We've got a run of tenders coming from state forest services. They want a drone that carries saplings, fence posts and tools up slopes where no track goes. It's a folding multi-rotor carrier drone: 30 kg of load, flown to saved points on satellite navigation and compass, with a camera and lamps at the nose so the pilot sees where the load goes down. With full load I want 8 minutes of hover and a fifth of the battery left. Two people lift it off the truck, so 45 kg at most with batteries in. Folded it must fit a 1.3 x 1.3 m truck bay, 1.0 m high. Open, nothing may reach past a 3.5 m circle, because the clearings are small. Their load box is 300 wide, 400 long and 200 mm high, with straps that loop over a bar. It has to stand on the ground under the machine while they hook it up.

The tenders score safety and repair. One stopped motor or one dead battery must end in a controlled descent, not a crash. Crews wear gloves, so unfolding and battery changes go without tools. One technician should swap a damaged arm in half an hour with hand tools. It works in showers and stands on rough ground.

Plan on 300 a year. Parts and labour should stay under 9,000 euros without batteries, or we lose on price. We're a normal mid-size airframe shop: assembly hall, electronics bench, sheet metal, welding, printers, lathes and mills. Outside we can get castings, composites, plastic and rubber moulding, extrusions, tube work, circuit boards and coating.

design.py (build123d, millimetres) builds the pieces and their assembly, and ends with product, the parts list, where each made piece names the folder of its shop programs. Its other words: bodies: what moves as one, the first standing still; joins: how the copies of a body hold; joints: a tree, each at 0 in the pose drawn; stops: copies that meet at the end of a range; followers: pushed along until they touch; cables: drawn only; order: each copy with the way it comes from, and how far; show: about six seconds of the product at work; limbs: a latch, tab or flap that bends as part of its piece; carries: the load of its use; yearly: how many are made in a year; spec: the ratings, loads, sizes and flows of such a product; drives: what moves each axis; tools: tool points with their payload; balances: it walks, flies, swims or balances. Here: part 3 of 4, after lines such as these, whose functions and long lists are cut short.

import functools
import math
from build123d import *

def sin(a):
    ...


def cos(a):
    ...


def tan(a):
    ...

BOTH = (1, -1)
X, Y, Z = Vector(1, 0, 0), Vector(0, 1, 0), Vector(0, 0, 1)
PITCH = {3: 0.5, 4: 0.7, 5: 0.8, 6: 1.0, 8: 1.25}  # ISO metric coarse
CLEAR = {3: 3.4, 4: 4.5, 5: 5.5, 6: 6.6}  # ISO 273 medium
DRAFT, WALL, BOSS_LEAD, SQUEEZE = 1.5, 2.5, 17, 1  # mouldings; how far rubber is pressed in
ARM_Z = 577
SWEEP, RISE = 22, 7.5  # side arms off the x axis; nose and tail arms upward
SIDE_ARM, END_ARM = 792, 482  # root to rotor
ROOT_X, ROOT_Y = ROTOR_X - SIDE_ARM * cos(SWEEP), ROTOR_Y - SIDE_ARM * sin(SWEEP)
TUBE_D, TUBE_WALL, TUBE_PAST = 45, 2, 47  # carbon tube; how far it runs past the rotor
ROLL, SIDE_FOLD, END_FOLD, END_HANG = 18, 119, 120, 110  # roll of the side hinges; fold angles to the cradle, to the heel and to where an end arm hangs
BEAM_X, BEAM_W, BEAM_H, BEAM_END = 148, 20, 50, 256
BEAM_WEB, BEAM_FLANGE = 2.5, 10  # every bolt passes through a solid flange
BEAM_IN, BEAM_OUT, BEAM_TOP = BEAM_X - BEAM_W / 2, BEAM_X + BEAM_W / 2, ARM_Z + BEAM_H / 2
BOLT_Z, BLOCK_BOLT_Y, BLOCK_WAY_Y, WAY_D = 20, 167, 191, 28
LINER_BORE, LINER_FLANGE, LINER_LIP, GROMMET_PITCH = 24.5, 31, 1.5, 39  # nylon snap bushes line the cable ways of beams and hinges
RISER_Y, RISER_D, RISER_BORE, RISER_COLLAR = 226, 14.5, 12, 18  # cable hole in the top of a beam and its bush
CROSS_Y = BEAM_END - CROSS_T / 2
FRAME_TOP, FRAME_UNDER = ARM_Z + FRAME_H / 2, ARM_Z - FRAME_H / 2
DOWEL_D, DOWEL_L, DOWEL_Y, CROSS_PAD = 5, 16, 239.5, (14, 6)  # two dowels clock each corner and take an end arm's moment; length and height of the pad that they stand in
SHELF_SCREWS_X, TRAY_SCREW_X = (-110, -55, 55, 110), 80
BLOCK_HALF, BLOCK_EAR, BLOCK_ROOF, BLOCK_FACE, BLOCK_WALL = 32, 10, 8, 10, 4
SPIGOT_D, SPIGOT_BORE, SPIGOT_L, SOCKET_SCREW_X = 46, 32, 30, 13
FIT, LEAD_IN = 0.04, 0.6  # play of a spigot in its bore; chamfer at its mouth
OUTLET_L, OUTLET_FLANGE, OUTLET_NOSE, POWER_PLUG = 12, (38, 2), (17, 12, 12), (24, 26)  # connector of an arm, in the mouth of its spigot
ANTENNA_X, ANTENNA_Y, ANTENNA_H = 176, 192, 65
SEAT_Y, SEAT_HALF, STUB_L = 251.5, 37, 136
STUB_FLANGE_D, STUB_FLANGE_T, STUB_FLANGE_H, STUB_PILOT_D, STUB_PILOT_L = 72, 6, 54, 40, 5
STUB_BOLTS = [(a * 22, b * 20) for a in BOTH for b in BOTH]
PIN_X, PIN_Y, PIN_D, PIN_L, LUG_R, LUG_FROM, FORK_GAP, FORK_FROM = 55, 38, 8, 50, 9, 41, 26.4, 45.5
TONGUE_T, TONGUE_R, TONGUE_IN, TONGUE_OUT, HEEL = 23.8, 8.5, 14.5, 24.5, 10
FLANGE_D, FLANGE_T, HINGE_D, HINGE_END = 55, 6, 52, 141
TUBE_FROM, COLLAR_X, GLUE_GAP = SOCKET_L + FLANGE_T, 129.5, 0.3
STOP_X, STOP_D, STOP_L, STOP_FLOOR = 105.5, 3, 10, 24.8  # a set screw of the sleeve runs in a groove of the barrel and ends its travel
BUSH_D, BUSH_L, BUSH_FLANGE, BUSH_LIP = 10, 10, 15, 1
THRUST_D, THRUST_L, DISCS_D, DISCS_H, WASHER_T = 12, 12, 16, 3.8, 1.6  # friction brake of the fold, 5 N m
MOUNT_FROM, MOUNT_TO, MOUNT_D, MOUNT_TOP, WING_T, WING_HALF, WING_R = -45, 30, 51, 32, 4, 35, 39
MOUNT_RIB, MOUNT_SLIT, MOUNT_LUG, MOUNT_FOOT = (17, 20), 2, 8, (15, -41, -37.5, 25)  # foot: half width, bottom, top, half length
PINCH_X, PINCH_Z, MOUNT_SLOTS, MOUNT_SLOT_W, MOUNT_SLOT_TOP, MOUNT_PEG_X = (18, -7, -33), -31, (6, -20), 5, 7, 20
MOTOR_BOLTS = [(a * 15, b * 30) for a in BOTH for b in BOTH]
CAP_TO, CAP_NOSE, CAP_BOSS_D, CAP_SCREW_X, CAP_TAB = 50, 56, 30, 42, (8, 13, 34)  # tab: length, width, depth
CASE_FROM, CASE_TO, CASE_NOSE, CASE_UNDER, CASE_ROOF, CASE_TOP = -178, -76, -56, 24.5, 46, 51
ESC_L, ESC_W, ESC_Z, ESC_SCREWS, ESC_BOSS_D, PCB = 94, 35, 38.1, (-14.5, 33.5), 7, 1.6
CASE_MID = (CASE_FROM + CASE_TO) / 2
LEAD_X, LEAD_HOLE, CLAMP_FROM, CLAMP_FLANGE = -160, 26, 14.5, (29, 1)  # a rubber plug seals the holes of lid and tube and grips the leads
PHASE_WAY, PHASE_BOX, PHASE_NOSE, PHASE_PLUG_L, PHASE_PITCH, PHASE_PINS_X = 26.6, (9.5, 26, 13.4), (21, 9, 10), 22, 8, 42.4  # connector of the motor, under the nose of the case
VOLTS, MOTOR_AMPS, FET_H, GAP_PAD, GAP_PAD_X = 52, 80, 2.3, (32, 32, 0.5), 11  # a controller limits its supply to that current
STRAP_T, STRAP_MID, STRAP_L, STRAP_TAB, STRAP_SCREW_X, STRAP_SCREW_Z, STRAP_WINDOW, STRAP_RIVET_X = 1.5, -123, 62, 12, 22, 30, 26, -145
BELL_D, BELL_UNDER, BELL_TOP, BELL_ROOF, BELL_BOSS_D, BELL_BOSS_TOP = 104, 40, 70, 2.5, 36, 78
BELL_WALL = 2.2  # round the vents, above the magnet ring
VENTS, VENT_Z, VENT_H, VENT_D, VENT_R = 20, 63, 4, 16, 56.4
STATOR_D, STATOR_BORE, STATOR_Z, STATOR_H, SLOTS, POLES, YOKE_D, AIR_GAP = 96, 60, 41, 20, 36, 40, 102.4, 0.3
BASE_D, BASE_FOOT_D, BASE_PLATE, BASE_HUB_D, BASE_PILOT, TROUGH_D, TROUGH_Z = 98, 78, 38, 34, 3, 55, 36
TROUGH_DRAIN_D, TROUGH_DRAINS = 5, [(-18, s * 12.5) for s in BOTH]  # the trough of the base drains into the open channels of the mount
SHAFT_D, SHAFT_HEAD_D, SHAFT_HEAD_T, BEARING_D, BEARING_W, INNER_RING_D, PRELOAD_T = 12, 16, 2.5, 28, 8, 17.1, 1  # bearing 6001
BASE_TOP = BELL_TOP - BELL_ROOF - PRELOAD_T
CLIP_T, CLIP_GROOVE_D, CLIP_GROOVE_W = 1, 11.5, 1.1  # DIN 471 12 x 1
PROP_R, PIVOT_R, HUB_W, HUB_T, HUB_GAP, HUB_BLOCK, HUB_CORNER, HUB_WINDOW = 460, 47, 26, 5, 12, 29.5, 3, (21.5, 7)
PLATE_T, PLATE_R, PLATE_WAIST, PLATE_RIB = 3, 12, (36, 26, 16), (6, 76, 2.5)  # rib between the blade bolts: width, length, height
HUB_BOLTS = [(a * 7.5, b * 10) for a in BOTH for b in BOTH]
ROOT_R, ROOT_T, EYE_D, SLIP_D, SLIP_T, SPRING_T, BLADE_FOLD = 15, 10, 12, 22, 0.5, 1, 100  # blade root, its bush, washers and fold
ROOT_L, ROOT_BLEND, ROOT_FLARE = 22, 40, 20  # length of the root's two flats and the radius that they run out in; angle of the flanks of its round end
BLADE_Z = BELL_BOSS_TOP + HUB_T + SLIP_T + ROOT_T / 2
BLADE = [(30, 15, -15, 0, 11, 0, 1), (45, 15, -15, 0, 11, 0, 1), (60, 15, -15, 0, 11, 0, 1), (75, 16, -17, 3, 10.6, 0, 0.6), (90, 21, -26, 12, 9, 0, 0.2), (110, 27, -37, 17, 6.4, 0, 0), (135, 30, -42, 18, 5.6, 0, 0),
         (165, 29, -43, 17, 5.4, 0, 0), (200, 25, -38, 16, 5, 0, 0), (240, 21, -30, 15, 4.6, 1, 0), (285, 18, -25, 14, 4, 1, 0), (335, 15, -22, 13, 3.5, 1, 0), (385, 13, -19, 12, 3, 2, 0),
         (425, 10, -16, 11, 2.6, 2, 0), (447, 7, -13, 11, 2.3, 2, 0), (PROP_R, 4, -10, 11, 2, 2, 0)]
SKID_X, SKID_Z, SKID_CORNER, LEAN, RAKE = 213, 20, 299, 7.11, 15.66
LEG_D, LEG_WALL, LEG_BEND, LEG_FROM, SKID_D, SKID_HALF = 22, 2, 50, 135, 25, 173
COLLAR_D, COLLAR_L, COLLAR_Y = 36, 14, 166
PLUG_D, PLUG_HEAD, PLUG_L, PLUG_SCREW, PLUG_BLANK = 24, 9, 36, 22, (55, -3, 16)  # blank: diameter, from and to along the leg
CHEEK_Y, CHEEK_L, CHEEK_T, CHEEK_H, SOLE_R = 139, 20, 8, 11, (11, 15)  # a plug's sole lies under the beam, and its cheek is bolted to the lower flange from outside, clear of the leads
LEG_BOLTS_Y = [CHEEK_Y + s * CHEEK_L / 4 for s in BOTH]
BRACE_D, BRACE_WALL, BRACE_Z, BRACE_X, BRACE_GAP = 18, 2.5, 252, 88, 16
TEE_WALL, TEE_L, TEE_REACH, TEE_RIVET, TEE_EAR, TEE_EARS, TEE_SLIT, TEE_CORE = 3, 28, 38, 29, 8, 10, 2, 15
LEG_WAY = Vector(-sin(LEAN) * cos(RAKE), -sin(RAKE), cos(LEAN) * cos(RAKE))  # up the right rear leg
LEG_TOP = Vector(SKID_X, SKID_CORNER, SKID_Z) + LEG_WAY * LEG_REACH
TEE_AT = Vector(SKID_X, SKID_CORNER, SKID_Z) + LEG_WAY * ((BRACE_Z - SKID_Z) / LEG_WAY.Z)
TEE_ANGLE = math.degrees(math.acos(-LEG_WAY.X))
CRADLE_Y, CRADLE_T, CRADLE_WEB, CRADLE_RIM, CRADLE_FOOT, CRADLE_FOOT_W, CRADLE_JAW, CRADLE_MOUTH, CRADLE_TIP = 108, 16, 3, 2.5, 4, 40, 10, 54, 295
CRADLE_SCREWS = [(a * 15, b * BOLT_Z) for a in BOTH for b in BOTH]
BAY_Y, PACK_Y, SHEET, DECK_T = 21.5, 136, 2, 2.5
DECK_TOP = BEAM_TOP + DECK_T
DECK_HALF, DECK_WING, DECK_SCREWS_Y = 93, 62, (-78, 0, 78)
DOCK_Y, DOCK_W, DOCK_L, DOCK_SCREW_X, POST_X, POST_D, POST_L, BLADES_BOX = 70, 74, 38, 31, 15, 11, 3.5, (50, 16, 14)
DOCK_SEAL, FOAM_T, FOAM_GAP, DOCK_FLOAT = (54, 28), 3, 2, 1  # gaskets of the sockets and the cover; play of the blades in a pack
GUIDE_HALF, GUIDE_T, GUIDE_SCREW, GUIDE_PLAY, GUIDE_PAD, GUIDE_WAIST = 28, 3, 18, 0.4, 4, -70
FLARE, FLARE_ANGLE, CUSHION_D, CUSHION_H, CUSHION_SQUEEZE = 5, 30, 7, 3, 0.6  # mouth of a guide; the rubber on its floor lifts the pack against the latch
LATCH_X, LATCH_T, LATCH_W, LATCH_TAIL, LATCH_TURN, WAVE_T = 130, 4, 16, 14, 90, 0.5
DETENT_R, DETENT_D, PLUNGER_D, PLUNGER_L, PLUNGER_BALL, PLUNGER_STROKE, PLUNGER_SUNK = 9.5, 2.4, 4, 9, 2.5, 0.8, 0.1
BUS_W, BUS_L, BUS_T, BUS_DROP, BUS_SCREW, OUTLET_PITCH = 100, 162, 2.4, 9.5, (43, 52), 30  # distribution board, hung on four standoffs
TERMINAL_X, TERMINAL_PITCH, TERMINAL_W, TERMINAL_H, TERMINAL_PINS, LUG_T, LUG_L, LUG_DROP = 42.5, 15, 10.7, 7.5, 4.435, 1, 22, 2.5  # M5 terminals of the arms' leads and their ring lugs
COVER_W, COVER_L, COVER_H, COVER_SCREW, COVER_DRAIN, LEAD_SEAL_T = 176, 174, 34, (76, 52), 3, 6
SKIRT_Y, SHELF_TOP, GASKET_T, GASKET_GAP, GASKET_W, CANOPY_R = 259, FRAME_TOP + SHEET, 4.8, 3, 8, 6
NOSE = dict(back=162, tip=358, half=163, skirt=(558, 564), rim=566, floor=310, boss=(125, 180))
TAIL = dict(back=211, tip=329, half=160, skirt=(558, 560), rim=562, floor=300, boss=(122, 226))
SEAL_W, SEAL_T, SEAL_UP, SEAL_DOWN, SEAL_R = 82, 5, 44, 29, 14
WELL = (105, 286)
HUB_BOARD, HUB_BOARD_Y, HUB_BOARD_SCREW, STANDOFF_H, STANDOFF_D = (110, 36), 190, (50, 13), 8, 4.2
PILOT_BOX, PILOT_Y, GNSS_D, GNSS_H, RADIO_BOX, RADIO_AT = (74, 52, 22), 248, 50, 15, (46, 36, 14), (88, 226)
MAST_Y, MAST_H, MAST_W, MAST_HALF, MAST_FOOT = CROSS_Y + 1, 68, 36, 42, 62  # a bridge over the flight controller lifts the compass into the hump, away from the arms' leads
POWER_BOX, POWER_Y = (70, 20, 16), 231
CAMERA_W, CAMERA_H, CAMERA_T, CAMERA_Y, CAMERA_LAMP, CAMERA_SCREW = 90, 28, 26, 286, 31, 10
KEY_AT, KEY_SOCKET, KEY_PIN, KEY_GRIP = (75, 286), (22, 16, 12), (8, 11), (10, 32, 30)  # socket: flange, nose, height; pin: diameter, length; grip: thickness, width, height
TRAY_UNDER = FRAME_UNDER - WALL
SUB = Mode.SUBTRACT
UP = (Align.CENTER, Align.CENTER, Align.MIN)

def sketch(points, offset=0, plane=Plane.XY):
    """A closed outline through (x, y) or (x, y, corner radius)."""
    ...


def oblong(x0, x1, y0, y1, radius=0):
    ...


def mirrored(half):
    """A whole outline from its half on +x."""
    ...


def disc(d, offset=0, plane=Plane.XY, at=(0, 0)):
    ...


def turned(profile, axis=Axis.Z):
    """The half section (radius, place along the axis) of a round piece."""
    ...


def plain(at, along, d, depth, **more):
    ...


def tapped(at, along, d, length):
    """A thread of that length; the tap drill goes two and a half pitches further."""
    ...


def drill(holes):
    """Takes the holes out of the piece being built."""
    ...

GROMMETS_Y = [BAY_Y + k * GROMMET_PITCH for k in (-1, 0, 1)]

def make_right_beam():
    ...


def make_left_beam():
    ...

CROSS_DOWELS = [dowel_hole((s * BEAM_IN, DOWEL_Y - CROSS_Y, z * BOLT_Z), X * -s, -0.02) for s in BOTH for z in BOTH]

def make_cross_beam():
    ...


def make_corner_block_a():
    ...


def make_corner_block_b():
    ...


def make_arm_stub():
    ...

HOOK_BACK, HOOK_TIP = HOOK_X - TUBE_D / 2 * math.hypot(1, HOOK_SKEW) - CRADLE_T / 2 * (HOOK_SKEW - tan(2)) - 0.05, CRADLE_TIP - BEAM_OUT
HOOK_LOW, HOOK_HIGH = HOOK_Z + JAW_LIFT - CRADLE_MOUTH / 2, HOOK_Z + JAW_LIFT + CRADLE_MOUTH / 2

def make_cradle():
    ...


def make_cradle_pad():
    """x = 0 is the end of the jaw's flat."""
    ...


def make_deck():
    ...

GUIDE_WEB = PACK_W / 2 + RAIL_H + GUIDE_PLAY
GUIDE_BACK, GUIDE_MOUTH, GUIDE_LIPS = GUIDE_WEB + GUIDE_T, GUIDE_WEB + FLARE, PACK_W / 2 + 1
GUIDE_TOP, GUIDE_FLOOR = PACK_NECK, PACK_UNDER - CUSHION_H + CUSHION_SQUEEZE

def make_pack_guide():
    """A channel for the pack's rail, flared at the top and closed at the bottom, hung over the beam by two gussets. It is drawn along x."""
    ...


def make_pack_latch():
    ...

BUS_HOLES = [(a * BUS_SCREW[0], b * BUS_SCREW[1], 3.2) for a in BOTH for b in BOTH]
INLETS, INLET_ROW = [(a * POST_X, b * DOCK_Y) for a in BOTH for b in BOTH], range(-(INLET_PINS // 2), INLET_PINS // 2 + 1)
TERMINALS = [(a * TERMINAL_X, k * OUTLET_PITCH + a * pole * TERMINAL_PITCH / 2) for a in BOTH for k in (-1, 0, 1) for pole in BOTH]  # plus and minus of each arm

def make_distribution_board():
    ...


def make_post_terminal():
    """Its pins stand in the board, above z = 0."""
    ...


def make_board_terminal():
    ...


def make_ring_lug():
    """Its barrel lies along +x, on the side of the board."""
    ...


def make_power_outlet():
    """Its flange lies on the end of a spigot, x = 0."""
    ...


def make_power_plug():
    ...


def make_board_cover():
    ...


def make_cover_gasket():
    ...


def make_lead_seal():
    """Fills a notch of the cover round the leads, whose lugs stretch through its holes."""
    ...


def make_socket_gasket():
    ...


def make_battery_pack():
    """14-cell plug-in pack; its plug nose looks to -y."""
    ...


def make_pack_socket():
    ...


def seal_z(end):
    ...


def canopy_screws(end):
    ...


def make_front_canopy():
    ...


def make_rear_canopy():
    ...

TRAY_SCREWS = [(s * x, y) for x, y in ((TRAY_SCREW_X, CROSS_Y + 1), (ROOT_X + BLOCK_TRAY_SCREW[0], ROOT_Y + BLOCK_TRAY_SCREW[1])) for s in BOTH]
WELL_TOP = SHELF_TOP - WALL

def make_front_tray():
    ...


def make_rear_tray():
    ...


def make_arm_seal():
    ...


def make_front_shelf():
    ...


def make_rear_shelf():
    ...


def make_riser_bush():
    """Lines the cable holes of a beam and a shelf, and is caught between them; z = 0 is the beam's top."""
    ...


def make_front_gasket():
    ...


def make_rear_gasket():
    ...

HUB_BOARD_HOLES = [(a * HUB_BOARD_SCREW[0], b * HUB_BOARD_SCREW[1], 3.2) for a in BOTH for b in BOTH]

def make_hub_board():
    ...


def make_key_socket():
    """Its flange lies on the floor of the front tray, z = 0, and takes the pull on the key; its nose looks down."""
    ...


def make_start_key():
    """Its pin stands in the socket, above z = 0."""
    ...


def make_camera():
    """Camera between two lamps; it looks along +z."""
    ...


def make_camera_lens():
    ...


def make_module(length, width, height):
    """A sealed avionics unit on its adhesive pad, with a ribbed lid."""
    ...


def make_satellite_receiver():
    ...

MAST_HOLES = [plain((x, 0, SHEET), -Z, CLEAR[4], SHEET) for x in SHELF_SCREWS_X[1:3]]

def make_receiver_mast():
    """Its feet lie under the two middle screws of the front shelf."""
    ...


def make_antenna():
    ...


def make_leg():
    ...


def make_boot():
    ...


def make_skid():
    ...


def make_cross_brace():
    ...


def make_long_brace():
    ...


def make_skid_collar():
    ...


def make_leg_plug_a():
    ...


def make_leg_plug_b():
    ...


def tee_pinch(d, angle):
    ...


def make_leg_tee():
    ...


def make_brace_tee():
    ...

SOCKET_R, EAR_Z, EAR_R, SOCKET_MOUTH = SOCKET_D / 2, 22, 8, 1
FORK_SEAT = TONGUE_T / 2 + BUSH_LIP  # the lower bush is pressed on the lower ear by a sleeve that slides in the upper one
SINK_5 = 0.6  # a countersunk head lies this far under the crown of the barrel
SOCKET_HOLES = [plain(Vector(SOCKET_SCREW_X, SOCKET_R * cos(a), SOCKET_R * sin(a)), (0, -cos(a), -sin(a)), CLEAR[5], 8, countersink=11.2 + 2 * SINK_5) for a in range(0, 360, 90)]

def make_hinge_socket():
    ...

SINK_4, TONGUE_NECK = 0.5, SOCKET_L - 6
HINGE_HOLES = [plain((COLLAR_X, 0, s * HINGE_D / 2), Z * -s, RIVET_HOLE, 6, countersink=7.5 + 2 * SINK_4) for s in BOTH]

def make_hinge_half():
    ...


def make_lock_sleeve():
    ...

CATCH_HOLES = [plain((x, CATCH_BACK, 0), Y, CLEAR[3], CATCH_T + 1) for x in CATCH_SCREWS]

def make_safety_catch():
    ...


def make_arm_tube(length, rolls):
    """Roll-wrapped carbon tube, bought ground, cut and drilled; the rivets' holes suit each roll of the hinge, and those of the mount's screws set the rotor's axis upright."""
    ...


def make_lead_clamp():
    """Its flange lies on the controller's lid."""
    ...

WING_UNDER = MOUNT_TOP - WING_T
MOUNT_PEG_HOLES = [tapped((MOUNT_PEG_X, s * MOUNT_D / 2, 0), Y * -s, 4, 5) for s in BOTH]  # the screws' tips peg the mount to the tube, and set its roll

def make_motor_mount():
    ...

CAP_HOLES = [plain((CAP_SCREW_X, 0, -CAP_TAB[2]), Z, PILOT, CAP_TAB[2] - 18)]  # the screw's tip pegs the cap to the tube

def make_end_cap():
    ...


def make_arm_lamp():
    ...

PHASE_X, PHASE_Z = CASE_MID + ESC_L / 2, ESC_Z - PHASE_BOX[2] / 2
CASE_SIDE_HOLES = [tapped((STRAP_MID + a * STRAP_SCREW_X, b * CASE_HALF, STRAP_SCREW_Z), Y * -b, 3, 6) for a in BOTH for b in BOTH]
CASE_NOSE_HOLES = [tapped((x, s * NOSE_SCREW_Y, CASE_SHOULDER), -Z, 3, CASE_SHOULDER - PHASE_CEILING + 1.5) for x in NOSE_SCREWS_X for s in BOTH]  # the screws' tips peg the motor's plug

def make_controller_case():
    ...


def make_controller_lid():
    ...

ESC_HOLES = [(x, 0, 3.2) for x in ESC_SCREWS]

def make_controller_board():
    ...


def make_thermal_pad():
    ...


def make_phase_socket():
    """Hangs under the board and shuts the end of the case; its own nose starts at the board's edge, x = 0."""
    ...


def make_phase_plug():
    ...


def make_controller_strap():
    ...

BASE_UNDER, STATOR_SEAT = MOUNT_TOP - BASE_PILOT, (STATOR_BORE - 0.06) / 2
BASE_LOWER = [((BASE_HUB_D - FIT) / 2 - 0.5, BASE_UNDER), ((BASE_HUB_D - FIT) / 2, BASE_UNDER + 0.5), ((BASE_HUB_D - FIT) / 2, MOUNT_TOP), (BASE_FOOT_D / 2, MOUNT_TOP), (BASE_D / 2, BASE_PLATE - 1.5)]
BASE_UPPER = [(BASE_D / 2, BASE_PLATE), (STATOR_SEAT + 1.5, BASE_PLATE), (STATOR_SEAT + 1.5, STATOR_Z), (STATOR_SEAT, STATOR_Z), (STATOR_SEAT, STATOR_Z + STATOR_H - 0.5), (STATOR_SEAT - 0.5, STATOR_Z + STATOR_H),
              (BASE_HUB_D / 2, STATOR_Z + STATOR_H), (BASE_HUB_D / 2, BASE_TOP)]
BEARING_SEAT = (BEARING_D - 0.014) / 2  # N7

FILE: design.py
BASE_BORE = [(BEARING_SEAT + 0.4, BASE_TOP), (BEARING_SEAT, BASE_TOP - 0.4), (BEARING_SEAT, BASE_TOP - BEARING_W), (BEARING_D / 2 - 1.5, BASE_TOP - BEARING_W), (BEARING_D / 2 - 1.5, MOUNT_TOP + BEARING_W),
             (BEARING_SEAT, MOUNT_TOP + BEARING_W), (BEARING_SEAT, BASE_UNDER + 0.4), (BEARING_SEAT + 0.4, BASE_UNDER)]
BASE_NOTCH = [(-BASE_D, -PHASE_WAY / 2), (-WING_R - 0.5, -PHASE_WAY / 2, 4.2), (-WING_R - 0.5, PHASE_WAY / 2, 4.2), (-BASE_D, PHASE_WAY / 2)]
BASE_HOLES = [tapped((*p, MOUNT_TOP), Z, 4, BASE_PLATE - MOUNT_TOP + 1.5) for p in MOTOR_BOLTS]
BASE_DRAINS = [plain((*p, MOUNT_TOP), Z, TROUGH_DRAIN_D, TROUGH_Z - MOUNT_TOP + 1) for p in TROUGH_DRAINS]


def make_motor_base():
    with BuildPart() as base:
        revolve(turned(BASE_LOWER + BASE_UPPER + BASE_BORE), Axis.Z)
        revolve(turned(oblong(BASE_HUB_D / 2, TROUGH_D / 2, TROUGH_Z, BASE_TOP)), Axis.Z, mode=SUB)
        extrude(sketch(BASE_NOTCH, MOUNT_TOP), amount=BASE_PLATE - MOUNT_TOP, mode=SUB)
        drill(BASE_HOLES + BASE_DRAINS)
    return base.part


def make_stator():
    """Wound and varnished stack; the end turns stand out above and below."""
    with BuildPart() as stator:
        with BuildSketch(Plane.XY.offset(STATOR_Z)):
            Circle(STATOR_D / 2)
            Circle(STATOR_BORE / 2, mode=SUB)
            with PolarLocations(STATOR_D / 2, SLOTS):
                Rectangle(4, 2, mode=SUB)
        extrude(amount=STATOR_H)
        revolve(turned(oblong(STATOR_BORE / 2 + 4, STATOR_D / 2 - 2.5, STATOR_Z - 2.4, STATOR_Z + STATOR_H + 2.4, 2)), Axis.Z)
    return stator.part


def make_magnet_ring():
    with BuildPart() as ring:
        with BuildSketch(Plane.XY.offset(STATOR_Z)):
            Circle(YOKE_D / 2 - 0.03)
            Circle(STATOR_D / 2 + AIR_GAP, mode=SUB)
            with PolarLocations(STATOR_D / 2 + AIR_GAP, POLES):
                Rectangle(2.6, 1.2, mode=SUB)
        extrude(amount=STATOR_H)
    return ring.part


BELL_OUTSIDE = [(BELL_D / 2, BELL_UNDER), (BELL_D / 2, BELL_TOP - 1), (BELL_D / 2 - 1, BELL_TOP), (BELL_BOSS_D / 2, BELL_TOP), (BELL_BOSS_D / 2, BELL_BOSS_TOP)]
BELL_INSIDE = [(BELL_D / 2 - BELL_WALL, BELL_TOP - BELL_ROOF), (BELL_D / 2 - BELL_WALL, STATOR_Z + STATOR_H), (YOKE_D / 2, STATOR_Z + STATOR_H), (YOKE_D / 2, BELL_UNDER + 0.3), (YOKE_D / 2 + 0.3, BELL_UNDER)]
BELL_HOLES = [tapped((*p, BELL_BOSS_TOP), -Z, 4, BELL_BOSS_TOP - BELL_TOP + BELL_ROOF + 1.5) for p in HUB_BOLTS]


def make_bell():
    with BuildPart() as bell:
        revolve(turned(BELL_OUTSIDE + [(SHAFT_D / 2, BELL_BOSS_TOP), (SHAFT_D / 2, BELL_TOP - BELL_ROOF)] + BELL_INSIDE), Axis.Z)
        with BuildSketch(Plane.XY.offset(VENT_Z)):
            with PolarLocations(VENT_R, VENTS):
                Circle(VENT_D / 2)
        extrude(amount=VENT_H, mode=SUB)
        drill(BELL_HOLES)
    return bell.part


SHAFT_END, SHAFT_PRESS = BASE_UNDER, 0.04
SHAFT_PROFILE = [(SHAFT_D / 2 - 0.5, SHAFT_END), (SHAFT_D / 2, SHAFT_END + 0.5), (SHAFT_D / 2, BASE_TOP + PRELOAD_T), ((SHAFT_D + SHAFT_PRESS) / 2, BASE_TOP + PRELOAD_T + 0.5), ((SHAFT_D + SHAFT_PRESS) / 2, BELL_BOSS_TOP),
                 ((SHAFT_HEAD_D - FIT) / 2, BELL_BOSS_TOP)]
SHAFT_CROWN = [((SHAFT_HEAD_D - FIT) / 2, BELL_BOSS_TOP + SHAFT_HEAD_T - LEAD_IN), ((SHAFT_HEAD_D - FIT) / 2 - LEAD_IN, BELL_BOSS_TOP + SHAFT_HEAD_T)]


def make_motor_shaft():
    with BuildPart() as shaft:
        revolve(turned([(0, SHAFT_END), *SHAFT_PROFILE, *SHAFT_CROWN, (0, BELL_BOSS_TOP + SHAFT_HEAD_T)]), Axis.Z)
        revolve(turned(oblong(CLIP_GROOVE_D / 2, SHAFT_D, MOUNT_TOP - CLIP_GROOVE_W, MOUNT_TOP)), Axis.Z, mode=SUB)
    return shaft.part


# ---------------------------------------------------------------- propeller

HUB_TOP = BELL_BOSS_TOP + HUB_T + HUB_GAP
HUB_PLAN = oblong(-HUB_W / 2, HUB_W / 2, -PIVOT_R - HUB_W / 2, PIVOT_R + HUB_W / 2, HUB_W / 2)
HUB_MIDDLE = oblong(-HUB_W / 2, HUB_W / 2, -HUB_BLOCK, HUB_BLOCK, HUB_CORNER)
HUB_POCKETS = [oblong(3 - HUB_W / 2, HUB_W / 2 - 3, s * 17, s * (HUB_BLOCK - 3), 4.2) for s in BOTH]
HUB_PIVOTS = [plain((0, s * PIVOT_R, BELL_BOSS_TOP + HUB_T), -Z, PIN_D - 0.2, HUB_T + 2, ream=PIN_D) for s in BOTH]
HUB_WINDOWS = [plain((a * HUB_W / 2, b * HUB_WINDOW[0], HUB_TOP - HUB_GAP / 2), X * -a, HUB_WINDOW[1], 8) for a in BOTH for b in BOTH]
HUB_HOLES = [plain((*p, HUB_TOP), -Z, CLEAR[4], HUB_T + HUB_GAP + 1) for p in HUB_BOLTS]


def make_propeller_hub():
    with BuildPart() as hub:
        extrude(sketch(HUB_PLAN, BELL_BOSS_TOP), amount=HUB_T)
        extrude(sketch(HUB_MIDDLE, BELL_BOSS_TOP), amount=HUB_T + HUB_GAP)
        for pocket in HUB_POCKETS:
            extrude(sketch(pocket, HUB_TOP), amount=-HUB_GAP, mode=SUB)
        extrude(disc(SHAFT_HEAD_D, BELL_BOSS_TOP), amount=SHAFT_HEAD_T + 0.5, mode=SUB)
        drill(HUB_PIVOTS + HUB_HOLES + HUB_WINDOWS)
    return hub.part


CAP_PLATE_PLAN = [(a * x, b * y, r) for a, b, order in ((1, -1, 1), (1, 1, -1), (-1, 1, 1), (-1, -1, -1)) for x, y, r in [(PLATE_R, PIVOT_R + PLATE_R, PLATE_R), (PLATE_R, PLATE_WAIST[0], 6), (PLATE_R - 3, PLATE_WAIST[1], 10), (PLATE_R, PLATE_WAIST[2], 6)][::order]]
CAP_PLATE_RIB = oblong(-PLATE_RIB[0] / 2, PLATE_RIB[0] / 2, -PLATE_RIB[1] / 2, PLATE_RIB[1] / 2, PLATE_RIB[0] / 2)
CAP_PLATE_PIVOTS = [plain((0, s * PIVOT_R, PLATE_T), -Z, PIN_D + 0.1, PLATE_T + 1) for s in BOTH]
CAP_PLATE_HOLES = [plain((*p, PLATE_T), -Z, CLEAR[4], PLATE_T + 1) for p in HUB_BOLTS]


def make_cap_plate():
    with BuildPart() as cap:
        extrude(sketch(CAP_PLATE_PLAN), amount=PLATE_T)
        extrude(sketch(CAP_PLATE_RIB, PLATE_T), amount=PLATE_RIB[2])
        drill(CAP_PLATE_PIVOTS + CAP_PLATE_HOLES)
    return cap.part


def airfoil(radius, lead, trail, angle, thick, rise, square):
    """A section across the right blade, which lies along +y from its pivot and turns clockwise, seen from above."""
    points = []
    for k in range(20):
        turn = 18 * k + 90
        chord = (1 - cos(turn)) / 2  # 0 at the leading edge
        x = lead + (trail - lead) * chord
        full = sin(turn) * (1.12 - 0.72 * chord + 0.3 * (trail > -16) * chord) * thick / 1.65
        bar = math.copysign(math.sqrt(1 - cos(turn) ** 4), full) * thick / 2
        points.append(Vector(x, radius - PIVOT_R, rise + x * tan(angle) + square * bar + (1 - square) * full * (1.2 if full > 0 else 0.8)))
    return Wire([Edge.make_spline(points, periodic=True, parameters=list(range(21)))])


ROOT_END = mirrored([(ROOT_R / cos(ROOT_FLARE) + y * tan(ROOT_FLARE), y, r) for y, r in ((-ROOT_R, ROOT_R - 2), (PROP_R, 0))])


@functools.cache
def make_right_blade():
    """Carbon laminate; the root is solid, so that its fibres run unbroken round the eye."""
    with BuildPart() as blade:
        for s in BOTH:
            extrude(sketch(ROOT_END), amount=s * 1.5 * ROOT_T, taper=3)
        add(Solid.make_loft([airfoil(*row) for row in BLADE]), mode=Mode.INTERSECT)
        for s in BOTH:
            flat = [(-ROOT_L, s * ROOT_T / 2), (ROOT_L, s * ROOT_T / 2, ROOT_BLEND), (2 * ROOT_L, s * ROOT_T), (-ROOT_L, s * ROOT_T)]
            extrude(sketch(flat, plane=Plane.YZ), amount=2 * ROOT_R, both=True, mode=SUB)
        Cylinder(EYE_D / 2 + 0.05, 2 * ROOT_T, mode=SUB)  # the bush is bonded in
    return blade.part


def make_left_blade():
    """Neighbouring rotors turn opposite ways, so that their torques cancel: three carry the mirror image."""
    return mirror(make_right_blade(), Plane.YZ)


# ---------------------------------------------------------------- standard parts

def make_screw(kind, d, length):
    """The head bears on z = 0 (a countersunk one ends there), and the shank points to -z."""
    r, tip = d / 2, 0.6 * PITCH.get(d, 0)
    shank = [(0, -length), (r - tip, -length), (r, tip - length)]
    key = {3: 2, 4: 2.5, 5: 3, 6: 4}.get(d)
    if kind == "ISO4762":
        across, key = {3: (5.5, 2.5), 4: (7, 3), 5: (8.5, 4), 6: (10, 5)}[d]
        head = [(r, 0), (across / 2, 0), (across / 2, d, 0.1 * d), (0, d)]
    elif kind == "ISO7380":
        rim = {3: 5.7, 4: 7.6, 5: 9.5, 6: 10.5}[d] / 2
        head = [(r, 0), (rim, 0), (rim, 0.08 * d), (rim - d / 4, 0.55 * d, 0.7 * d), (0, 0.55 * d)]
    elif kind == "ISO10642":
        head = [(r, -0.62 * d), (1.12 * d, 0), (0, 0)]
    else:
        shank, head, key = [(0, -length), (0.1 * d, -length), (r, 0.8 * d - length)], [(r, 0), (3.3, 0), (3.3, 2.9, 1.5), (0, 2.9)], 2.4
    with BuildPart() as screw:
        revolve(turned(shank + head), Axis.Z)
        with BuildSketch(Plane.XY.offset(head[-1][1])):
            RegularPolygon(key / 2, 6, major_radius=False)
        extrude(amount=-0.4 * d, mode=SUB)
    return screw.part


def make_lock_nut(d):
    flats, height, over = {3: (5.5, 2.4, 4), 4: (7, 3.2, 5), 6: (10, 5.2, 7)}[d]
    with BuildPart() as nut:
        with BuildSketch():
            RegularPolygon(flats / 2, 6, major_radius=False)
        extrude(amount=height)
        Cylinder(0.47 * flats, over, align=UP)
        Cylinder(d / 2, over, align=UP, mode=SUB)
    return nut.part


def make_dowel():
    r = DOWEL_D / 2
    with BuildPart() as dowel:
        revolve(turned([(0, 0), (r - 0.5, 0), (r, 0.5), (r, DOWEL_L - 0.5), (r - 0.5, DOWEL_L), (0, DOWEL_L)]), Axis.Z)
    return dowel.part


def make_ring(bore, outside, height):
    with BuildPart() as ring:
        Cylinder(outside / 2, height, align=UP)
        Cylinder(bore / 2, height, align=UP, mode=SUB)
    return ring.part


def make_shoulder_screw(length, thread, head):
    """8 mm shoulder with M6, after ISO 7379; the shoulder ends on z = 0."""
    r = PIN_D / 2 - 0.02
    with BuildPart() as screw:
        revolve(turned([(0, -thread), (2.4, -thread), (3, 0.6 - thread), (3, 0), (r, 0), (r, length), (6.5, length), (6.5, length + head, 0.8), (0, length + head)]), Axis.Z)
        with BuildSketch(Plane.XY.offset(length + head)):
            RegularPolygon(2, 6, major_radius=False)
        extrude(amount=-2.8, mode=SUB)
    return screw.part


def make_flanged_bush():
    with BuildPart() as bush:
        revolve(turned([(PIN_D / 2, BUSH_LIP - 0.4), (PIN_D / 2 + 0.4, BUSH_LIP), (BUSH_FLANGE / 2 - LEAD_IN, BUSH_LIP), (BUSH_FLANGE / 2, BUSH_LIP - LEAD_IN), (BUSH_FLANGE / 2, 0), (BUSH_D / 2, 0),
                        (BUSH_D / 2, BUSH_LIP + 0.8 - BUSH_L), (BUSH_D / 2 - 0.45, BUSH_LIP - BUSH_L), (PIN_D / 2, BUSH_LIP - BUSH_L)]), Axis.Z)
    return bush.part


def make_circlip():
    with BuildPart() as clip:
        with BuildSketch():
            with Locations((0, 0.36)):
                Circle(CLIP_GROOVE_D / 2 + 1.44)
            with Locations((-3.35, -6.2), (3.35, -6.2)):
                RectangleRounded(3.4, 4.4, 1)
            with Locations((-3.35, -6.7), (3.35, -6.7)):
                Circle(0.85, mode=SUB)
            Circle(CLIP_GROOVE_D / 2, mode=SUB)
            Rectangle(3.3, 12, align=(Align.CENTER, Align.MAX), mode=SUB)
        extrude(amount=CLIP_T)
    return clip.part


def make_blind_rivet(grip, countersunk=False):
    head = [(0, 0), (3.75, 0), (2, -1.75)] if countersunk else [(0, 1.7), (2.7, 1.7, 2), (4.2, 0.6), (4.2, 0), (2, 0)]
    with BuildPart() as rivet:
        revolve(turned([*head, (2, -grip), (2.9, -grip - 0.3), (2.9, -grip - 2), (2.1, -grip - 4), (0, -grip - 4)]), Axis.Z)
    return rivet.part


def make_snap_bush(panel):
    bore, hole, flange = LINER_BORE / 2, WAY_D / 2, LINER_FLANGE / 2
    with BuildPart() as bush:
        revolve(turned([(bore, LINER_LIP, 1.4), (flange, LINER_LIP, 0.8), (flange, 0), (hole, 0), (hole, -panel), (hole + 0.4, -panel), (hole - 0.3, -panel - LINER_LIP), (bore, -panel - LINER_LIP, 1.4)]), Axis.Z)
    return bush.part


def make_rubber_foot():
    with BuildPart() as foot:
        revolve(turned([(0, 0), (CUSHION_D / 2, 0), (CUSHION_D / 2, -CUSHION_H, 0.8), (0, -CUSHION_H)]), Axis.Z)
    return foot.part


def make_plunger_body():
    """The nose lies on z = 0; its rolled lip keeps the ball."""
    r, bore = PLUNGER_D / 2, PLUNGER_BALL / 2 + 0.05
    with BuildPart() as body:
        revolve(turned([(bore - 0.05, 0), (r - 0.3, 0), (r, -0.3), (r, 0.3 - PLUNGER_L), (r - 0.3, -PLUNGER_L), (0, -PLUNGER_L), (0, -5.5), (bore, -5.5), (bore, -0.15), (bore - 0.05, -0.15)]), Axis.Z)
        with Locations((0, 0, -PLUNGER_L)):
            Box(2 * PLUNGER_D, 0.6, 1.4, mode=SUB)
    return body.part


def make_plunger_ball():
    with BuildPart() as ball:
        with Locations((0, 0, PLUNGER_STROKE - PLUNGER_BALL / 2)):
            Sphere(PLUNGER_BALL / 2)
    return ball.part


def make_standoff(height):
    with BuildPart() as standoff:
        revolve(turned(oblong(3 / 2, STANDOFF_D / 2, 0, height)), Axis.Z)
    return standoff.part


def make_set_screw(d, length):
    with BuildPart() as screw:
        revolve(turned([(0, 0), (d / 2, 0), (d / 2, 0.1 * d - length), (0.4 * d, -length), (0, -length)]), Axis.Z)
        with BuildSketch():
            RegularPolygon(d / 4, 6, major_radius=False)
        extrude(amount=-0.4 * d, mode=SUB)
    return screw.part


# ---------------------------------------------------------------- where the copies go

def seat(point, up):
    """The place of a screw whose head bears at that point and looks that way."""
    return Location(Plane(Vector(point), z_dir=Vector(up)))


def each(frames, *places):
    return [frame * place for frame in frames for place in places]


FRONT, REAR = ENDS = Rot(0, 0, 180), Location()
CORNERS = [(a, b) for b in (-1, 1) for a in BOTH]
BAY = Pos(0, BAY_Y, DECK_TOP)
BUS = BAY * Pos(0, 0, -DECK_T - BUS_DROP) * Rot(0, 180, 0)
POSTS = [BUS * Pos(*p) for p in INLETS]
STUBS = each(ENDS, Pos(0, SEAT_Y, ARM_Z) * Rot(0, 0, 90) * Rot(0, -RISE, 0))
CRADLES = [Pos(a * BEAM_OUT, b * CRADLE_Y, ARM_Z) * Rot(0, 0, 90 - 90 * a) * Rot(90 - 90 * b, 0, 0) for a, b in CORNERS]
GUIDES = [BAY * Pos(0, b * PACK_Y) * Rot(0, 0, 90 - 90 * a) for a, b in CORNERS]
LATCHES = each(GUIDES, Pos(LATCH_X, 0, GUIDE_TOP))
PLUNGERS = each(LATCHES, seat((DETENT_R, 0, PLUNGER_SUNK), -Z))
DOCKS = each([BAY * end for end in ENDS], Pos(0, DOCK_Y))
LUGS = [BUS * Pos(x, y, BUS_T + TERMINAL_H) * Rot(0, 0, 180 * (x < 0)) for x, y in TERMINALS]
CAMERA = FRONT * Location(Plane((0, CAMERA_Y, TRAY_UNDER), x_dir=-X, z_dir=-Z))  # looks straight down
KEY = FRONT * Pos(*KEY_AT, FRAME_UNDER)
MAST, GNSS = (FRONT * Pos(0, MAST_Y, SHELF_TOP + z) for z in (0, MAST_H))
HUB_BOARD_AT = FRONT * Pos(0, HUB_BOARD_Y, FRAME_TOP + STANDOFF_H)


def corner(vector, a, b):
    return Vector(a * vector.X, b * vector.Y, vector.Z)


LEG_WAYS = [corner(LEG_WAY, a, b) for a, b in CORNERS]
LEG_OUTS = [Vector(a * cos(LEAN), 0, sin(LEAN)) for a, b in CORNERS]
LEGS = [Location(Plane((a * SKID_X, b * SKID_CORNER, SKID_Z), x_dir=Y * b, z_dir=out * a * b)) for (a, b), out in zip(CORNERS, LEG_OUTS)]
PLUGS = [Location(Plane(corner(LEG_TOP, a, b), x_dir=Z - way * way.Z, z_dir=way)) for (a, b), way in zip(CORNERS, LEG_WAYS)]
PLUG_HANDS = ["A" if Plane(plug).y_dir.dot(out) > 0 else "B" for plug, out in zip(PLUGS, LEG_OUTS)]
LEG_TEES = [Location(Plane(corner(TEE_AT, a, b), x_dir=X * -a, z_dir=(X * -a).cross(way))) for (a, b), way in zip(CORNERS, LEG_WAYS)]
BRACE_TEES = [Location(Plane((a * BRACE_X, b * TEE_AT.Y, BRACE_Z), x_dir=Y * -b, z_dir=Z)) for a, b in CORNERS]
TEE_PINCHES = each(LEG_TEES, Pos(tee_pinch(LEG_D, TEE_ANGLE))) + each(BRACE_TEES, Pos(tee_pinch(BRACE_D, 90)))
COLLARS = [Location(Plane((a * SKID_X, b * COLLAR_Y, SKID_Z), x_dir=Y, z_dir=out)) for (a, b), out in zip(CORNERS, LEG_OUTS)]

# Arms in order round the aircraft: name, root, roll of the hinge, root to rotor, fold, hand of the propeller
ARMS = [("nose", STUBS[0] * Pos(STUB_L), -90, END_ARM, END_FOLD, 1),
        ("front right", Pos(ROOT_X, -ROOT_Y, ARM_Z) * Rot(0, 0, -SWEEP), ROLL, SIDE_ARM, SIDE_FOLD, -1),
        ("rear right", Pos(ROOT_X, ROOT_Y, ARM_Z) * Rot(0, 0, SWEEP), 180 + ROLL, SIDE_ARM, SIDE_FOLD, 1),
        ("tail", STUBS[1] * Pos(STUB_L), -90, END_ARM, END_FOLD, -1),
        ("rear left", Pos(-ROOT_X, ROOT_Y, ARM_Z) * Rot(0, 0, 180 - SWEEP), -ROLL, SIDE_ARM, SIDE_FOLD, 1),
        ("front left", Pos(-ROOT_X, -ROOT_Y, ARM_Z) * Rot(0, 0, 180 + SWEEP), 180 - ROLL, SIDE_ARM, SIDE_FOLD, -1)]
ROOTS = [arm[1] for arm in ARMS]
FOLDS = [arm[1] * Rot(arm[2], 0, 0) for arm in ARMS]
PINS = each(FOLDS, Pos(PIN_X, PIN_Y))
OUTLETS = [fold * Pos(SPIGOT_L - 0.5 * (arm[3] == SIDE_ARM)) for fold, arm in zip(FOLDS, ARMS)]
PODS = [arm[1] * Pos(arm[3]) for arm in ARMS]
PIVOTS = each(PODS, *[Rot(0, 0, a) * Pos(0, PIVOT_R) for a in (0, 180)])
TUBES = ["End tube-1", "Side tube-1", "Side tube-2", "End tube-2", "Side tube-3", "Side tube-4"]
BEARINGS = each(PODS, Pos(0, 0, MOUNT_TOP), Pos(0, 0, BASE_TOP - BEARING_W))

AT = {
    "Cross beam": each(ENDS, Pos(0, CROSS_Y, ARM_Z)),
    "Frame dowel": each(ENDS, *[Pos(0, CROSS_Y, ARM_Z) * seat(h["at"] + h["along"] * (DOWEL_L / 2), -h["along"]) for h in CROSS_DOWELS]),
    "Corner block A": each(ENDS, Pos(ROOT_X, ROOT_Y, ARM_Z)),
    "Corner block B": each(ENDS, Pos(ROOT_X, -ROOT_Y, ARM_Z)),
    "Frame bolt": [seat((a * (BEAM_OUT + BLOCK_EAR), b * CROSS_Y, ARM_Z + z * BOLT_Z), X * a) for a, b in CORNERS for z in BOTH],
    "Block bolt": [seat((a * BEAM_IN, b * BLOCK_BOLT_Y, ARM_Z + z * BOLT_Z), X * -a) for a, b in CORNERS for z in BOTH],
    "Grommet": [seat((a * x, y, ARM_Z), X * (a * out)) for a in BOTH for x, out, places in ((BEAM_IN, -1, GROMMETS_Y), (BEAM_OUT, 1, (-BLOCK_WAY_Y, BLOCK_WAY_Y))) for y in places],
    "Stub bolt": each(STUBS, *[seat((STUB_FLANGE_T, *p), X) for p in STUB_BOLTS]),
    "Cradle screw": each(CRADLES, *[seat((CRADLE_FOOT - 0.11, *p), X) for p in CRADLE_SCREWS]),
    "Cradle pad": each(CRADLES, Pos(HOOK_TIP - 2, 0, HOOK_LOW), Pos(HOOK_TIP - 2, 0, HOOK_HIGH) * Rot(180, 0, 0)),
    "Deck screw": [BAY * Pos(s * BEAM_X, y) for s in BOTH for y in DECK_SCREWS_Y],
    "Dock screw": [BAY * seat((a * DOCK_SCREW_X, b * DOCK_Y, -DECK_T), -Z) for a, b in CORNERS],
    "Bus standoff": [BUS * Pos(x, y, -BUS_DROP - DECK_T) for x, y, _ in BUS_HOLES],
    "Bus screw": [BUS * Pos(x, y, BUS_T) for x, y, _ in BUS_HOLES],
    "Post washer": POSTS,
    "Post screw": each(POSTS, Pos(0, 0, WAVE_T)),
    "Board terminal": each(LUGS, Pos(0, 0, -TERMINAL_H)),
    "Ring lug": LUGS,
    "Lug washer": each(LUGS, Pos(0, 0, LUG_T)),
    "Lug screw": each(LUGS, Pos(0, 0, LUG_T + WAVE_T)),
    "Lead seal": each([BAY * end for end in ENDS], Location(Plane((COVER_W / 2 - WALL - 2.5, 0, -DECK_T), x_dir=Y, z_dir=X))),
    "Power plug": each(OUTLETS, Pos(OUTLET_FLANGE[1])),
    "Cover screw": [BAY * Pos(a * COVER_SCREW[0], b * COVER_SCREW[1]) for a, b in CORNERS],
    "Guide screw": each(GUIDES, *[Pos(BEAM_X, s * GUIDE_SCREW, GUIDE_PAD - DECK_T - 0.3) for s in BOTH]),
    "Pack cushion": each(GUIDES, seat(((GUIDE_LIPS + GUIDE_WEB) / 2, 0, GUIDE_FLOOR - 0.08), -Z)),
    "Latch washer": each(LATCHES, Pos(0, 0, LATCH_T)),
    "Latch screw": each(LATCHES, Pos(0, 0, LATCH_T + WAVE_T)),
    "Latch nut": each(LATCHES, seat((0, 0, 0.12 - GUIDE_PAD), -Z)),
    "Battery pack": each([BAY * end for end in ENDS], Pos(0, PACK_Y)),
    "Riser bush": [Pos(a * BEAM_X, b * RISER_Y, BEAM_TOP) for a, b in CORNERS],
    "Shelf screw": [at * Pos(x, CROSS_Y + 1, SHELF_TOP) for at, places in ((FRONT, SHELF_SCREWS_X[::3]), (REAR, SHELF_SCREWS_X)) for x in places],
    "Mast screw": [MAST * Pos(h["at"]) for h in MAST_HOLES],
    "Standoff": each([HUB_BOARD_AT], *[Pos(x, y, -STANDOFF_H) for x, y, _ in HUB_BOARD_HOLES]),
    "Hub board screw": each([HUB_BOARD_AT], *[Pos(x, y, PCB) for x, y, _ in HUB_BOARD_HOLES]),
    "Antenna": [Pos(a * ANTENNA_X, -ANTENNA_Y, FRAME_TOP) for a in BOTH],
    "Blanking screw": [Pos(a * ANTENNA_X, ANTENNA_Y, FRAME_TOP) for a in BOTH],
    "Tray screw": each(ENDS, *[seat((*p, TRAY_UNDER), -Z) for p in TRAY_SCREWS]),
    "Camera screw": each([CAMERA], *[seat((s * CAMERA_SCREW, 0, -WALL), -Z) for s in BOTH]),
    "Camera lens": each([CAMERA], Pos(0, 0, CAMERA_T + 7), *[Pos(s * CAMERA_LAMP, 0, CAMERA_T - 1) for s in BOTH]),
    "Arm seal": [at * Location(Plane((0, end["tip"] + 1 - SEAL_T, seal_z(end)), x_dir=-X, z_dir=Y)) for at, end in zip(ENDS, (NOSE, TAIL))],
    "Canopy screw": [at * seat((*p, WELL_TOP if p[1] == WELL[1] else FRAME_TOP), -Z) for at, end in zip(ENDS, (NOSE, TAIL)) for p in canopy_screws(end)],
    "Leg bolt": [seat((a * (BEAM_OUT + CHEEK_T), b * y, ARM_Z - BOLT_Z), X * a) for a, b in CORNERS for y in LEG_BOLTS_Y],
    "Plug screw": [seat(plug.position - way * (PLUG_HEAD + PLUG_SCREW) + out * (LEG_D / 2), out) for plug, way, out in zip(PLUGS, LEG_WAYS, LEG_OUTS)],
    "Skid": [at * Pos(COLLAR_Y) for at in COLLARS[:2]],
    "Collar screw": each(COLLARS, Pos(0, 0, COLLAR_D / 2 - SINK_4)),
    "Cross brace": [at * Pos(TEE_AT.X) for at in LEG_TEES[::2]],
    "Long brace": [at * Pos(TEE_AT.Y) for at in BRACE_TEES[:2]],
    "Tee rivet": each(LEG_TEES + BRACE_TEES, Pos(TEE_RIVET, 0, BRACE_D / 2 + TEE_WALL - 0.5)),
    "Tee pinch screw": each(TEE_PINCHES, Pos(0, 0, TEE_EARS / 2)),
    "Tee nut": each(TEE_PINCHES, seat(Z * (-TEE_EARS / 2), -Z)),
    "Socket screw": each(FOLDS, *[seat(h["at"] + h["along"] * SINK_5, -h["along"]) for h in SOCKET_HOLES]),
    "Hinge bush": each(PINS, *[seat(Z * (s * TONGUE_T / 2), Z * s) for s in BOTH]),
    "Hinge liner": each(FOLDS, seat(X * TUBE_FROM, X)),
    "Thrust sleeve": each(PINS, Pos(0, 0, FORK_SEAT)),
    "Hinge pin": each(PINS, Pos(0, 0, FORK_SEAT + THRUST_L - PIN_L)),
    "Hinge spring": each(PINS, seat(Z * -EAR_Z, -Z)),
    "Hinge washer": each(PINS, seat(Z * (-EAR_Z - DISCS_H), -Z)),
    "Hinge nut": each(PINS, seat(Z * (-EAR_Z - DISCS_H - WASHER_T), -Z)),
    "Stop screw": each(FOLDS, seat((STOP_X, STOP_FLOOR + 0.2 + STOP_L, 0), Y)),
    "Catch screw": each(FOLDS, *[seat(h["at"], -Y) for h in CATCH_HOLES]),
    "Tube rivet": each(FOLDS, *[seat(h["at"] + h["along"] * SINK_4, -h["along"]) for h in HINGE_HOLES]),
    "Lead clamp": each(PODS, Pos(LEAD_X)),
    "Mount screw": each(PODS, *[seat(h["at"], -h["along"]) for h in MOUNT_PEG_HOLES]),
    "Pinch screw": each(PODS, *[seat((x, -MOUNT_LUG, PINCH_Z), -Y) for x in PINCH_X]),
    "Arm lamp": each(PODS, Pos(CAP_TO)),
    "Cap screw": each(PODS, seat(CAP_HOLES[0]["at"], -Z)),
    "Controller lid": each(PODS, Pos(0, 0, CASE_UNDER - SHEET)),
    "Controller board": each(PODS, Pos(CASE_MID, 0, ESC_Z)),
    "Thermal pad": each(PODS, Pos(CASE_MID + GAP_PAD_X, 0, ESC_Z + PCB + FET_H)),
    "Phase socket": each(PODS, Pos(PHASE_X, 0, PHASE_Z)),
    "Nose screw": each(PODS, *[seat(h["at"], -h["along"]) for h in CASE_NOSE_HOLES]),
    "Board screw": each(PODS, *[seat((CASE_MID + x, y, ESC_Z), -Z) for x, y, _ in ESC_HOLES]),
    "Controller strap": each(PODS, Pos(STRAP_MID)),
    "Strap screw": each(PODS, *[seat(h["at"] - h["along"] * STRAP_T, -h["along"]) for h in CASE_SIDE_HOLES]),
    "Strap rivet": each(PODS, seat((STRAP_RIVET_X, 0, -TUBE_D / 2 - STRAP_T), -Z)),
    "Motor screw": each(PODS, *[seat((*p, WING_UNDER), -Z) for p in MOTOR_BOLTS]),
    "Preload washer": each(PODS, Pos(0, 0, BASE_TOP)),
    "Circlip": each(PODS, Pos(0, 0, MOUNT_TOP - CLIP_T)),
    "Hub screw": each(PODS, *[Pos(*p, HUB_TOP + PLATE_T) for p in HUB_BOLTS]),
    "Cap plate": each(PODS, Pos(0, 0, HUB_TOP)),
    "Slip washer": each(PIVOTS, Pos(0, 0, HUB_TOP - HUB_GAP)),
    "Blade bush": each(PIVOTS, Pos(0, 0, BLADE_Z - ROOT_T / 2)),
    "Top washer": each(PIVOTS, Pos(0, 0, HUB_TOP - SPRING_T - SLIP_T)),
    "Blade spring": each(PIVOTS, Pos(0, 0, HUB_TOP - SPRING_T)),
    "Blade bolt": each(PIVOTS, Pos(0, 0, BELL_BOSS_TOP)),
    "Blade nut": each(PIVOTS, seat(Z * BELL_BOSS_TOP, -Z)),
    "Left blade": [at * Pos(0, 0, BLADE_Z) for k, at in enumerate(PIVOTS) if ARMS[k // 2][5] > 0],
    "Right blade": [at * Pos(0, 0, BLADE_Z) for k, at in enumerate(PIVOTS) if ARMS[k // 2][5] < 0],
}


def placed(piece, places):
    return [at * piece for at in places]


if __name__ == "__main__":
    m3x5, m3x6, m4x8, m4x10, tapping32 = make_screw("ISO7380", 3, 5), make_screw("ISO7380", 3, 6), make_screw("ISO7380", 4, 8), make_screw("ISO7380", 4, 10), make_screw("TAPPING", 3.5, 32)
    wave5, slip = make_ring(5.3, 10, WAVE_T), make_ring(8.4, SLIP_D, SLIP_T)
    assembly = Compound(children=[
        Pos(BEAM_X, 0, ARM_Z) * make_right_beam(),  # Right beam-1
        Pos(-BEAM_X, 0, ARM_Z) * make_left_beam(),  # Left beam-1
        *placed(make_cross_beam(), AT["Cross beam"]),  # Cross beam
        *placed(make_dowel(), AT["Frame dowel"]),  # Frame dowel
        *placed(make_corner_block_a(), AT["Corner block A"]),  # Corner block A
        *placed(make_corner_block_b(), AT["Corner block B"]),  # Corner block B
        *placed(make_screw("ISO4762", 6, 40), AT["Frame bolt"]),  # Frame bolt
        *placed(make_screw("ISO4762", 5, 30), AT["Block bolt"]),  # Block bolt
        *placed(make_snap_bush(BEAM_WEB), AT["Grommet"]),  # Grommet
        *placed(make_arm_stub(), STUBS),  # Arm stub
        *placed(make_screw("ISO4762", 5, 16), AT["Stub bolt"]),  # Stub bolt
        *placed(make_cradle(), CRADLES),  # Cradle
        *placed(m4x10, AT["Cradle screw"]),  # Cradle screw
        *placed(make_cradle_pad(), AT["Cradle pad"]),  # Cradle pad
        BAY * Pos(0, 0, -DECK_T) * make_deck(),  # Deck-1
        *placed(m4x10, AT["Deck screw"]),  # Deck screw
        *placed(make_socket_gasket(), DOCKS),  # Socket gasket
        *placed(make_pack_socket(), DOCKS),  # Pack socket
        *placed(m4x10, AT["Dock screw"]),  # Dock screw
        *placed(make_standoff(DECK_T + BUS_DROP), AT["Bus standoff"]),  # Bus standoff
        BUS * make_distribution_board(),  # Distribution board-1
        *placed(make_screw("ISO7380", 3, 8), AT["Bus screw"]),  # Bus screw
        *placed(make_post_terminal(), POSTS),  # Post terminal
        *placed(make_board_terminal(), AT["Board terminal"]),  # Board terminal
        *placed(make_ring_lug(), LUGS),  # Ring lug
        *placed(wave5, AT["Lug washer"]),  # Lug washer
        *placed(make_screw("ISO7380", 5, 8), AT["Lug screw"]),  # Lug screw
        *placed(make_power_outlet(), OUTLETS),  # Power outlet
        *placed(make_power_plug(), AT["Power plug"]),  # Power plug
        *placed(wave5, AT["Post washer"]),  # Post washer
        *placed(make_screw("ISO4762", 5, 16), AT["Post screw"]),  # Post screw
        BAY * Pos(0, 0, -DECK_T - FOAM_T) * make_cover_gasket(),  # Cover gasket-1
        *placed(make_lead_seal(), AT["Lead seal"]),  # Lead seal
        BAY * Pos(0, 0, -DECK_T) * make_board_cover(),  # Board cover-1
        *placed(tapping32, AT["Cover screw"]),  # Cover screw
        *placed(make_pack_guide(), GUIDES),  # Pack guide
        *placed(m4x10, AT["Guide screw"]),  # Guide screw
        *placed(make_rubber_foot(), AT["Pack cushion"]),  # Pack cushion
        *placed(make_pack_latch(), LATCHES),  # Pack latch
        *placed(make_plunger_body(), PLUNGERS),  # Plunger body
        *placed(make_plunger_ball(), PLUNGERS),  # Plunger ball
        *placed(make_ring(4.3, 9, WAVE_T), AT["Latch washer"]),  # Latch washer
        *placed(make_screw("ISO7380", 4, 16), AT["Latch screw"]),  # Latch screw
        *placed(make_lock_nut(4), AT["Latch nut"]),  # Latch nut
        *placed(make_battery_pack(), AT["Battery pack"]),  # Battery pack
        *placed(make_riser_bush(), AT["Riser bush"]),  # Riser bush
        FRONT * Pos(0, 0, FRAME_TOP) * make_front_shelf(),  # Front shelf-1
        REAR * Pos(0, 0, FRAME_TOP) * make_rear_shelf(),  # Rear shelf-1
        *placed(m4x8, AT["Shelf screw"]),  # Shelf screw
        *placed(make_standoff(STANDOFF_H), AT["Standoff"]),  # Standoff
        HUB_BOARD_AT * make_hub_board(),  # Hub board-1
        *placed(m3x6, AT["Hub board screw"]),  # Hub board screw
        FRONT * Pos(0, PILOT_Y, SHELF_TOP) * make_module(*PILOT_BOX),  # Flight controller-1
        FRONT * Pos(*RADIO_AT, SHELF_TOP) * make_module(*RADIO_BOX),  # Radio receiver-1
        MAST * make_receiver_mast(),  # Receiver mast-1
        *placed(m4x10, AT["Mast screw"]),  # Mast screw
        GNSS * make_satellite_receiver(),  # Satellite receiver-1
        REAR * Pos(0, POWER_Y, SHELF_TOP) * make_module(*POWER_BOX),  # Power module-1
        *placed(make_antenna(), AT["Antenna"]),  # Antenna
        *placed(make_set_screw(8, 8), AT["Blanking screw"]),  # Blanking screw
        FRONT * Pos(0, 0, SHELF_TOP) * make_front_gasket(),  # Front gasket-1

        REAR * Pos(0, 0, SHELF_TOP) * make_rear_gasket(),  # Rear gasket-1
        FRONT * make_front_tray(),  # Front tray-1
        REAR * make_rear_tray(),  # Rear tray-1
        *placed(m4x10, AT["Tray screw"]),  # Tray screw
        KEY * make_key_socket(),  # Key socket-1
        KEY * Pos(0, 0, -WALL - 1) * make_start_key(),  # Start key-1
        CAMERA * make_camera(),  # Camera-1
        *placed(make_camera_lens(), AT["Camera lens"]),  # Camera lens
        *placed(make_screw("ISO7380", 3, 8), AT["Camera screw"]),  # Camera screw
        *placed(make_arm_seal(), AT["Arm seal"]),  # Arm seal
        FRONT * make_front_canopy(),  # Front canopy-1
        REAR * make_rear_canopy(),  # Rear canopy-1
        *placed(tapping32, AT["Canopy screw"]),  # Canopy screw
        *placed(make_leg(), LEGS),  # Leg
        *placed(make_boot(), LEGS),  # Boot
        *placed(make_leg_plug_a(), [at for at, hand in zip(PLUGS, PLUG_HANDS) if hand == "A"]),  # Leg plug A
        *placed(make_leg_plug_b(), [at for at, hand in zip(PLUGS, PLUG_HANDS) if hand == "B"]),  # Leg plug B
        *placed(make_screw("ISO4762", 5, 16), AT["Leg bolt"]),  # Leg bolt
        *placed(make_screw("ISO7380", 4, 20), AT["Plug screw"]),  # Plug screw
        *placed(make_skid(), AT["Skid"]),  # Skid
        *placed(make_skid_collar(), COLLARS),  # Skid collar
        *placed(make_screw("ISO10642", 4, 35), AT["Collar screw"]),  # Collar screw
        *placed(make_cross_brace(), AT["Cross brace"]),  # Cross brace
        *placed(make_long_brace(), AT["Long brace"]),  # Long brace
        *placed(make_leg_tee(), LEG_TEES),  # Leg tee
        *placed(make_brace_tee(), BRACE_TEES),  # Brace tee
        *placed(make_blind_rivet(TEE_WALL + BRACE_WALL - 0.2), AT["Tee rivet"]),  # Tee rivet
        *placed(make_screw("ISO7380", 3, 16), AT["Tee pinch screw"]),  # Tee pinch screw
        *placed(make_lock_nut(3), AT["Tee nut"]),  # Tee nut
        *placed(make_hinge_socket(), FOLDS),  # Hinge socket
        *placed(make_screw("ISO10642", 5, 12), AT["Socket screw"]),  # Socket screw
        *placed(make_hinge_half(), FOLDS),  # Hinge half
        *placed(make_flanged_bush(), AT["Hinge bush"]),  # Hinge bush
        *placed(make_snap_bush(FLANGE_T), AT["Hinge liner"]),  # Hinge liner
        *placed(make_ring(PIN_D, THRUST_D - FIT, THRUST_L), AT["Thrust sleeve"]),  # Thrust sleeve
        *placed(make_shoulder_screw(PIN_L, 11, 5.5), AT["Hinge pin"]),  # Hinge pin
        *placed(make_ring(8.2, DISCS_D, DISCS_H), AT["Hinge spring"]),  # Hinge spring
        *placed(make_ring(6.4, 12, WASHER_T), AT["Hinge washer"]),  # Hinge washer
        *placed(make_lock_nut(6), AT["Hinge nut"]),  # Hinge nut
        *placed(make_lock_sleeve(), FOLDS),  # Lock sleeve
        *placed(make_set_screw(STOP_D, STOP_L), AT["Stop screw"]),  # Stop screw
        *placed(make_safety_catch(), FOLDS),  # Safety catch
        *placed(m3x6, AT["Catch screw"]),  # Catch screw
        *placed(make_arm_tube(END_ARM, [90]), ROOTS[::3]),  # End tube
        *placed(make_arm_tube(SIDE_ARM, [ROLL, -ROLL]), ROOTS[1:3] + ROOTS[4:]),  # Side tube
        *placed(make_blind_rivet((HINGE_D - TUBE_D) / 2 + TUBE_WALL - SINK_4 + 0.1, True), AT["Tube rivet"]),  # Tube rivet
        *placed(make_lead_clamp(), AT["Lead clamp"]),  # Lead clamp
        *placed(make_motor_mount(), PODS),  # Motor mount
        *placed(make_screw("ISO4762", 4, 16), AT["Pinch screw"]),  # Pinch screw
        *placed(make_screw("ISO7380", 4, 6), AT["Mount screw"]),  # Mount screw
        *placed(make_end_cap(), PODS),  # End cap
        *placed(make_arm_lamp(), AT["Arm lamp"]),  # Arm lamp
        *placed(make_screw("TAPPING", 3.5, 16), AT["Cap screw"]),  # Cap screw
        *placed(make_controller_case(), PODS),  # Controller case
        *placed(make_thermal_pad(), AT["Thermal pad"]),  # Thermal pad
        *placed(make_controller_board(), AT["Controller board"]),  # Controller board
        *placed(m3x5, AT["Board screw"]),  # Board screw
        *placed(make_phase_socket(), AT["Phase socket"]),  # Phase socket
        *placed(make_phase_plug(), AT["Phase socket"]),  # Phase plug
        *placed(make_screw("ISO7380", 3, 10), AT["Nose screw"]),  # Nose screw
        *placed(make_controller_lid(), AT["Controller lid"]),  # Controller lid
        *placed(make_controller_strap(), AT["Controller strap"]),  # Controller strap
        *placed(m3x6, AT["Strap screw"]),  # Strap screw
        *placed(make_blind_rivet(STRAP_T + TUBE_WALL), AT["Strap rivet"]),  # Strap rivet
        *placed(make_motor_base(), PODS),  # Motor base
        *placed(make_screw("ISO4762", 4, 10), AT["Motor screw"]),  # Motor screw
        *placed(make_stator(), PODS),  # Stator
        *placed(make_ring(INNER_RING_D, BEARING_D, BEARING_W), BEARINGS),  # Bearing outer ring
        *placed(make_ring(SHAFT_D, INNER_RING_D, BEARING_W), BEARINGS),  # Bearing inner ring
        *placed(make_ring(SHAFT_D + 0.3, 17, PRELOAD_T), AT["Preload washer"]),  # Preload washer
        *placed(make_motor_shaft(), PODS),  # Motor shaft
        *placed(make_circlip(), AT["Circlip"]),  # Circlip
        *placed(make_bell(), PODS),  # Bell
        *placed(make_magnet_ring(), PODS),  # Magnet ring
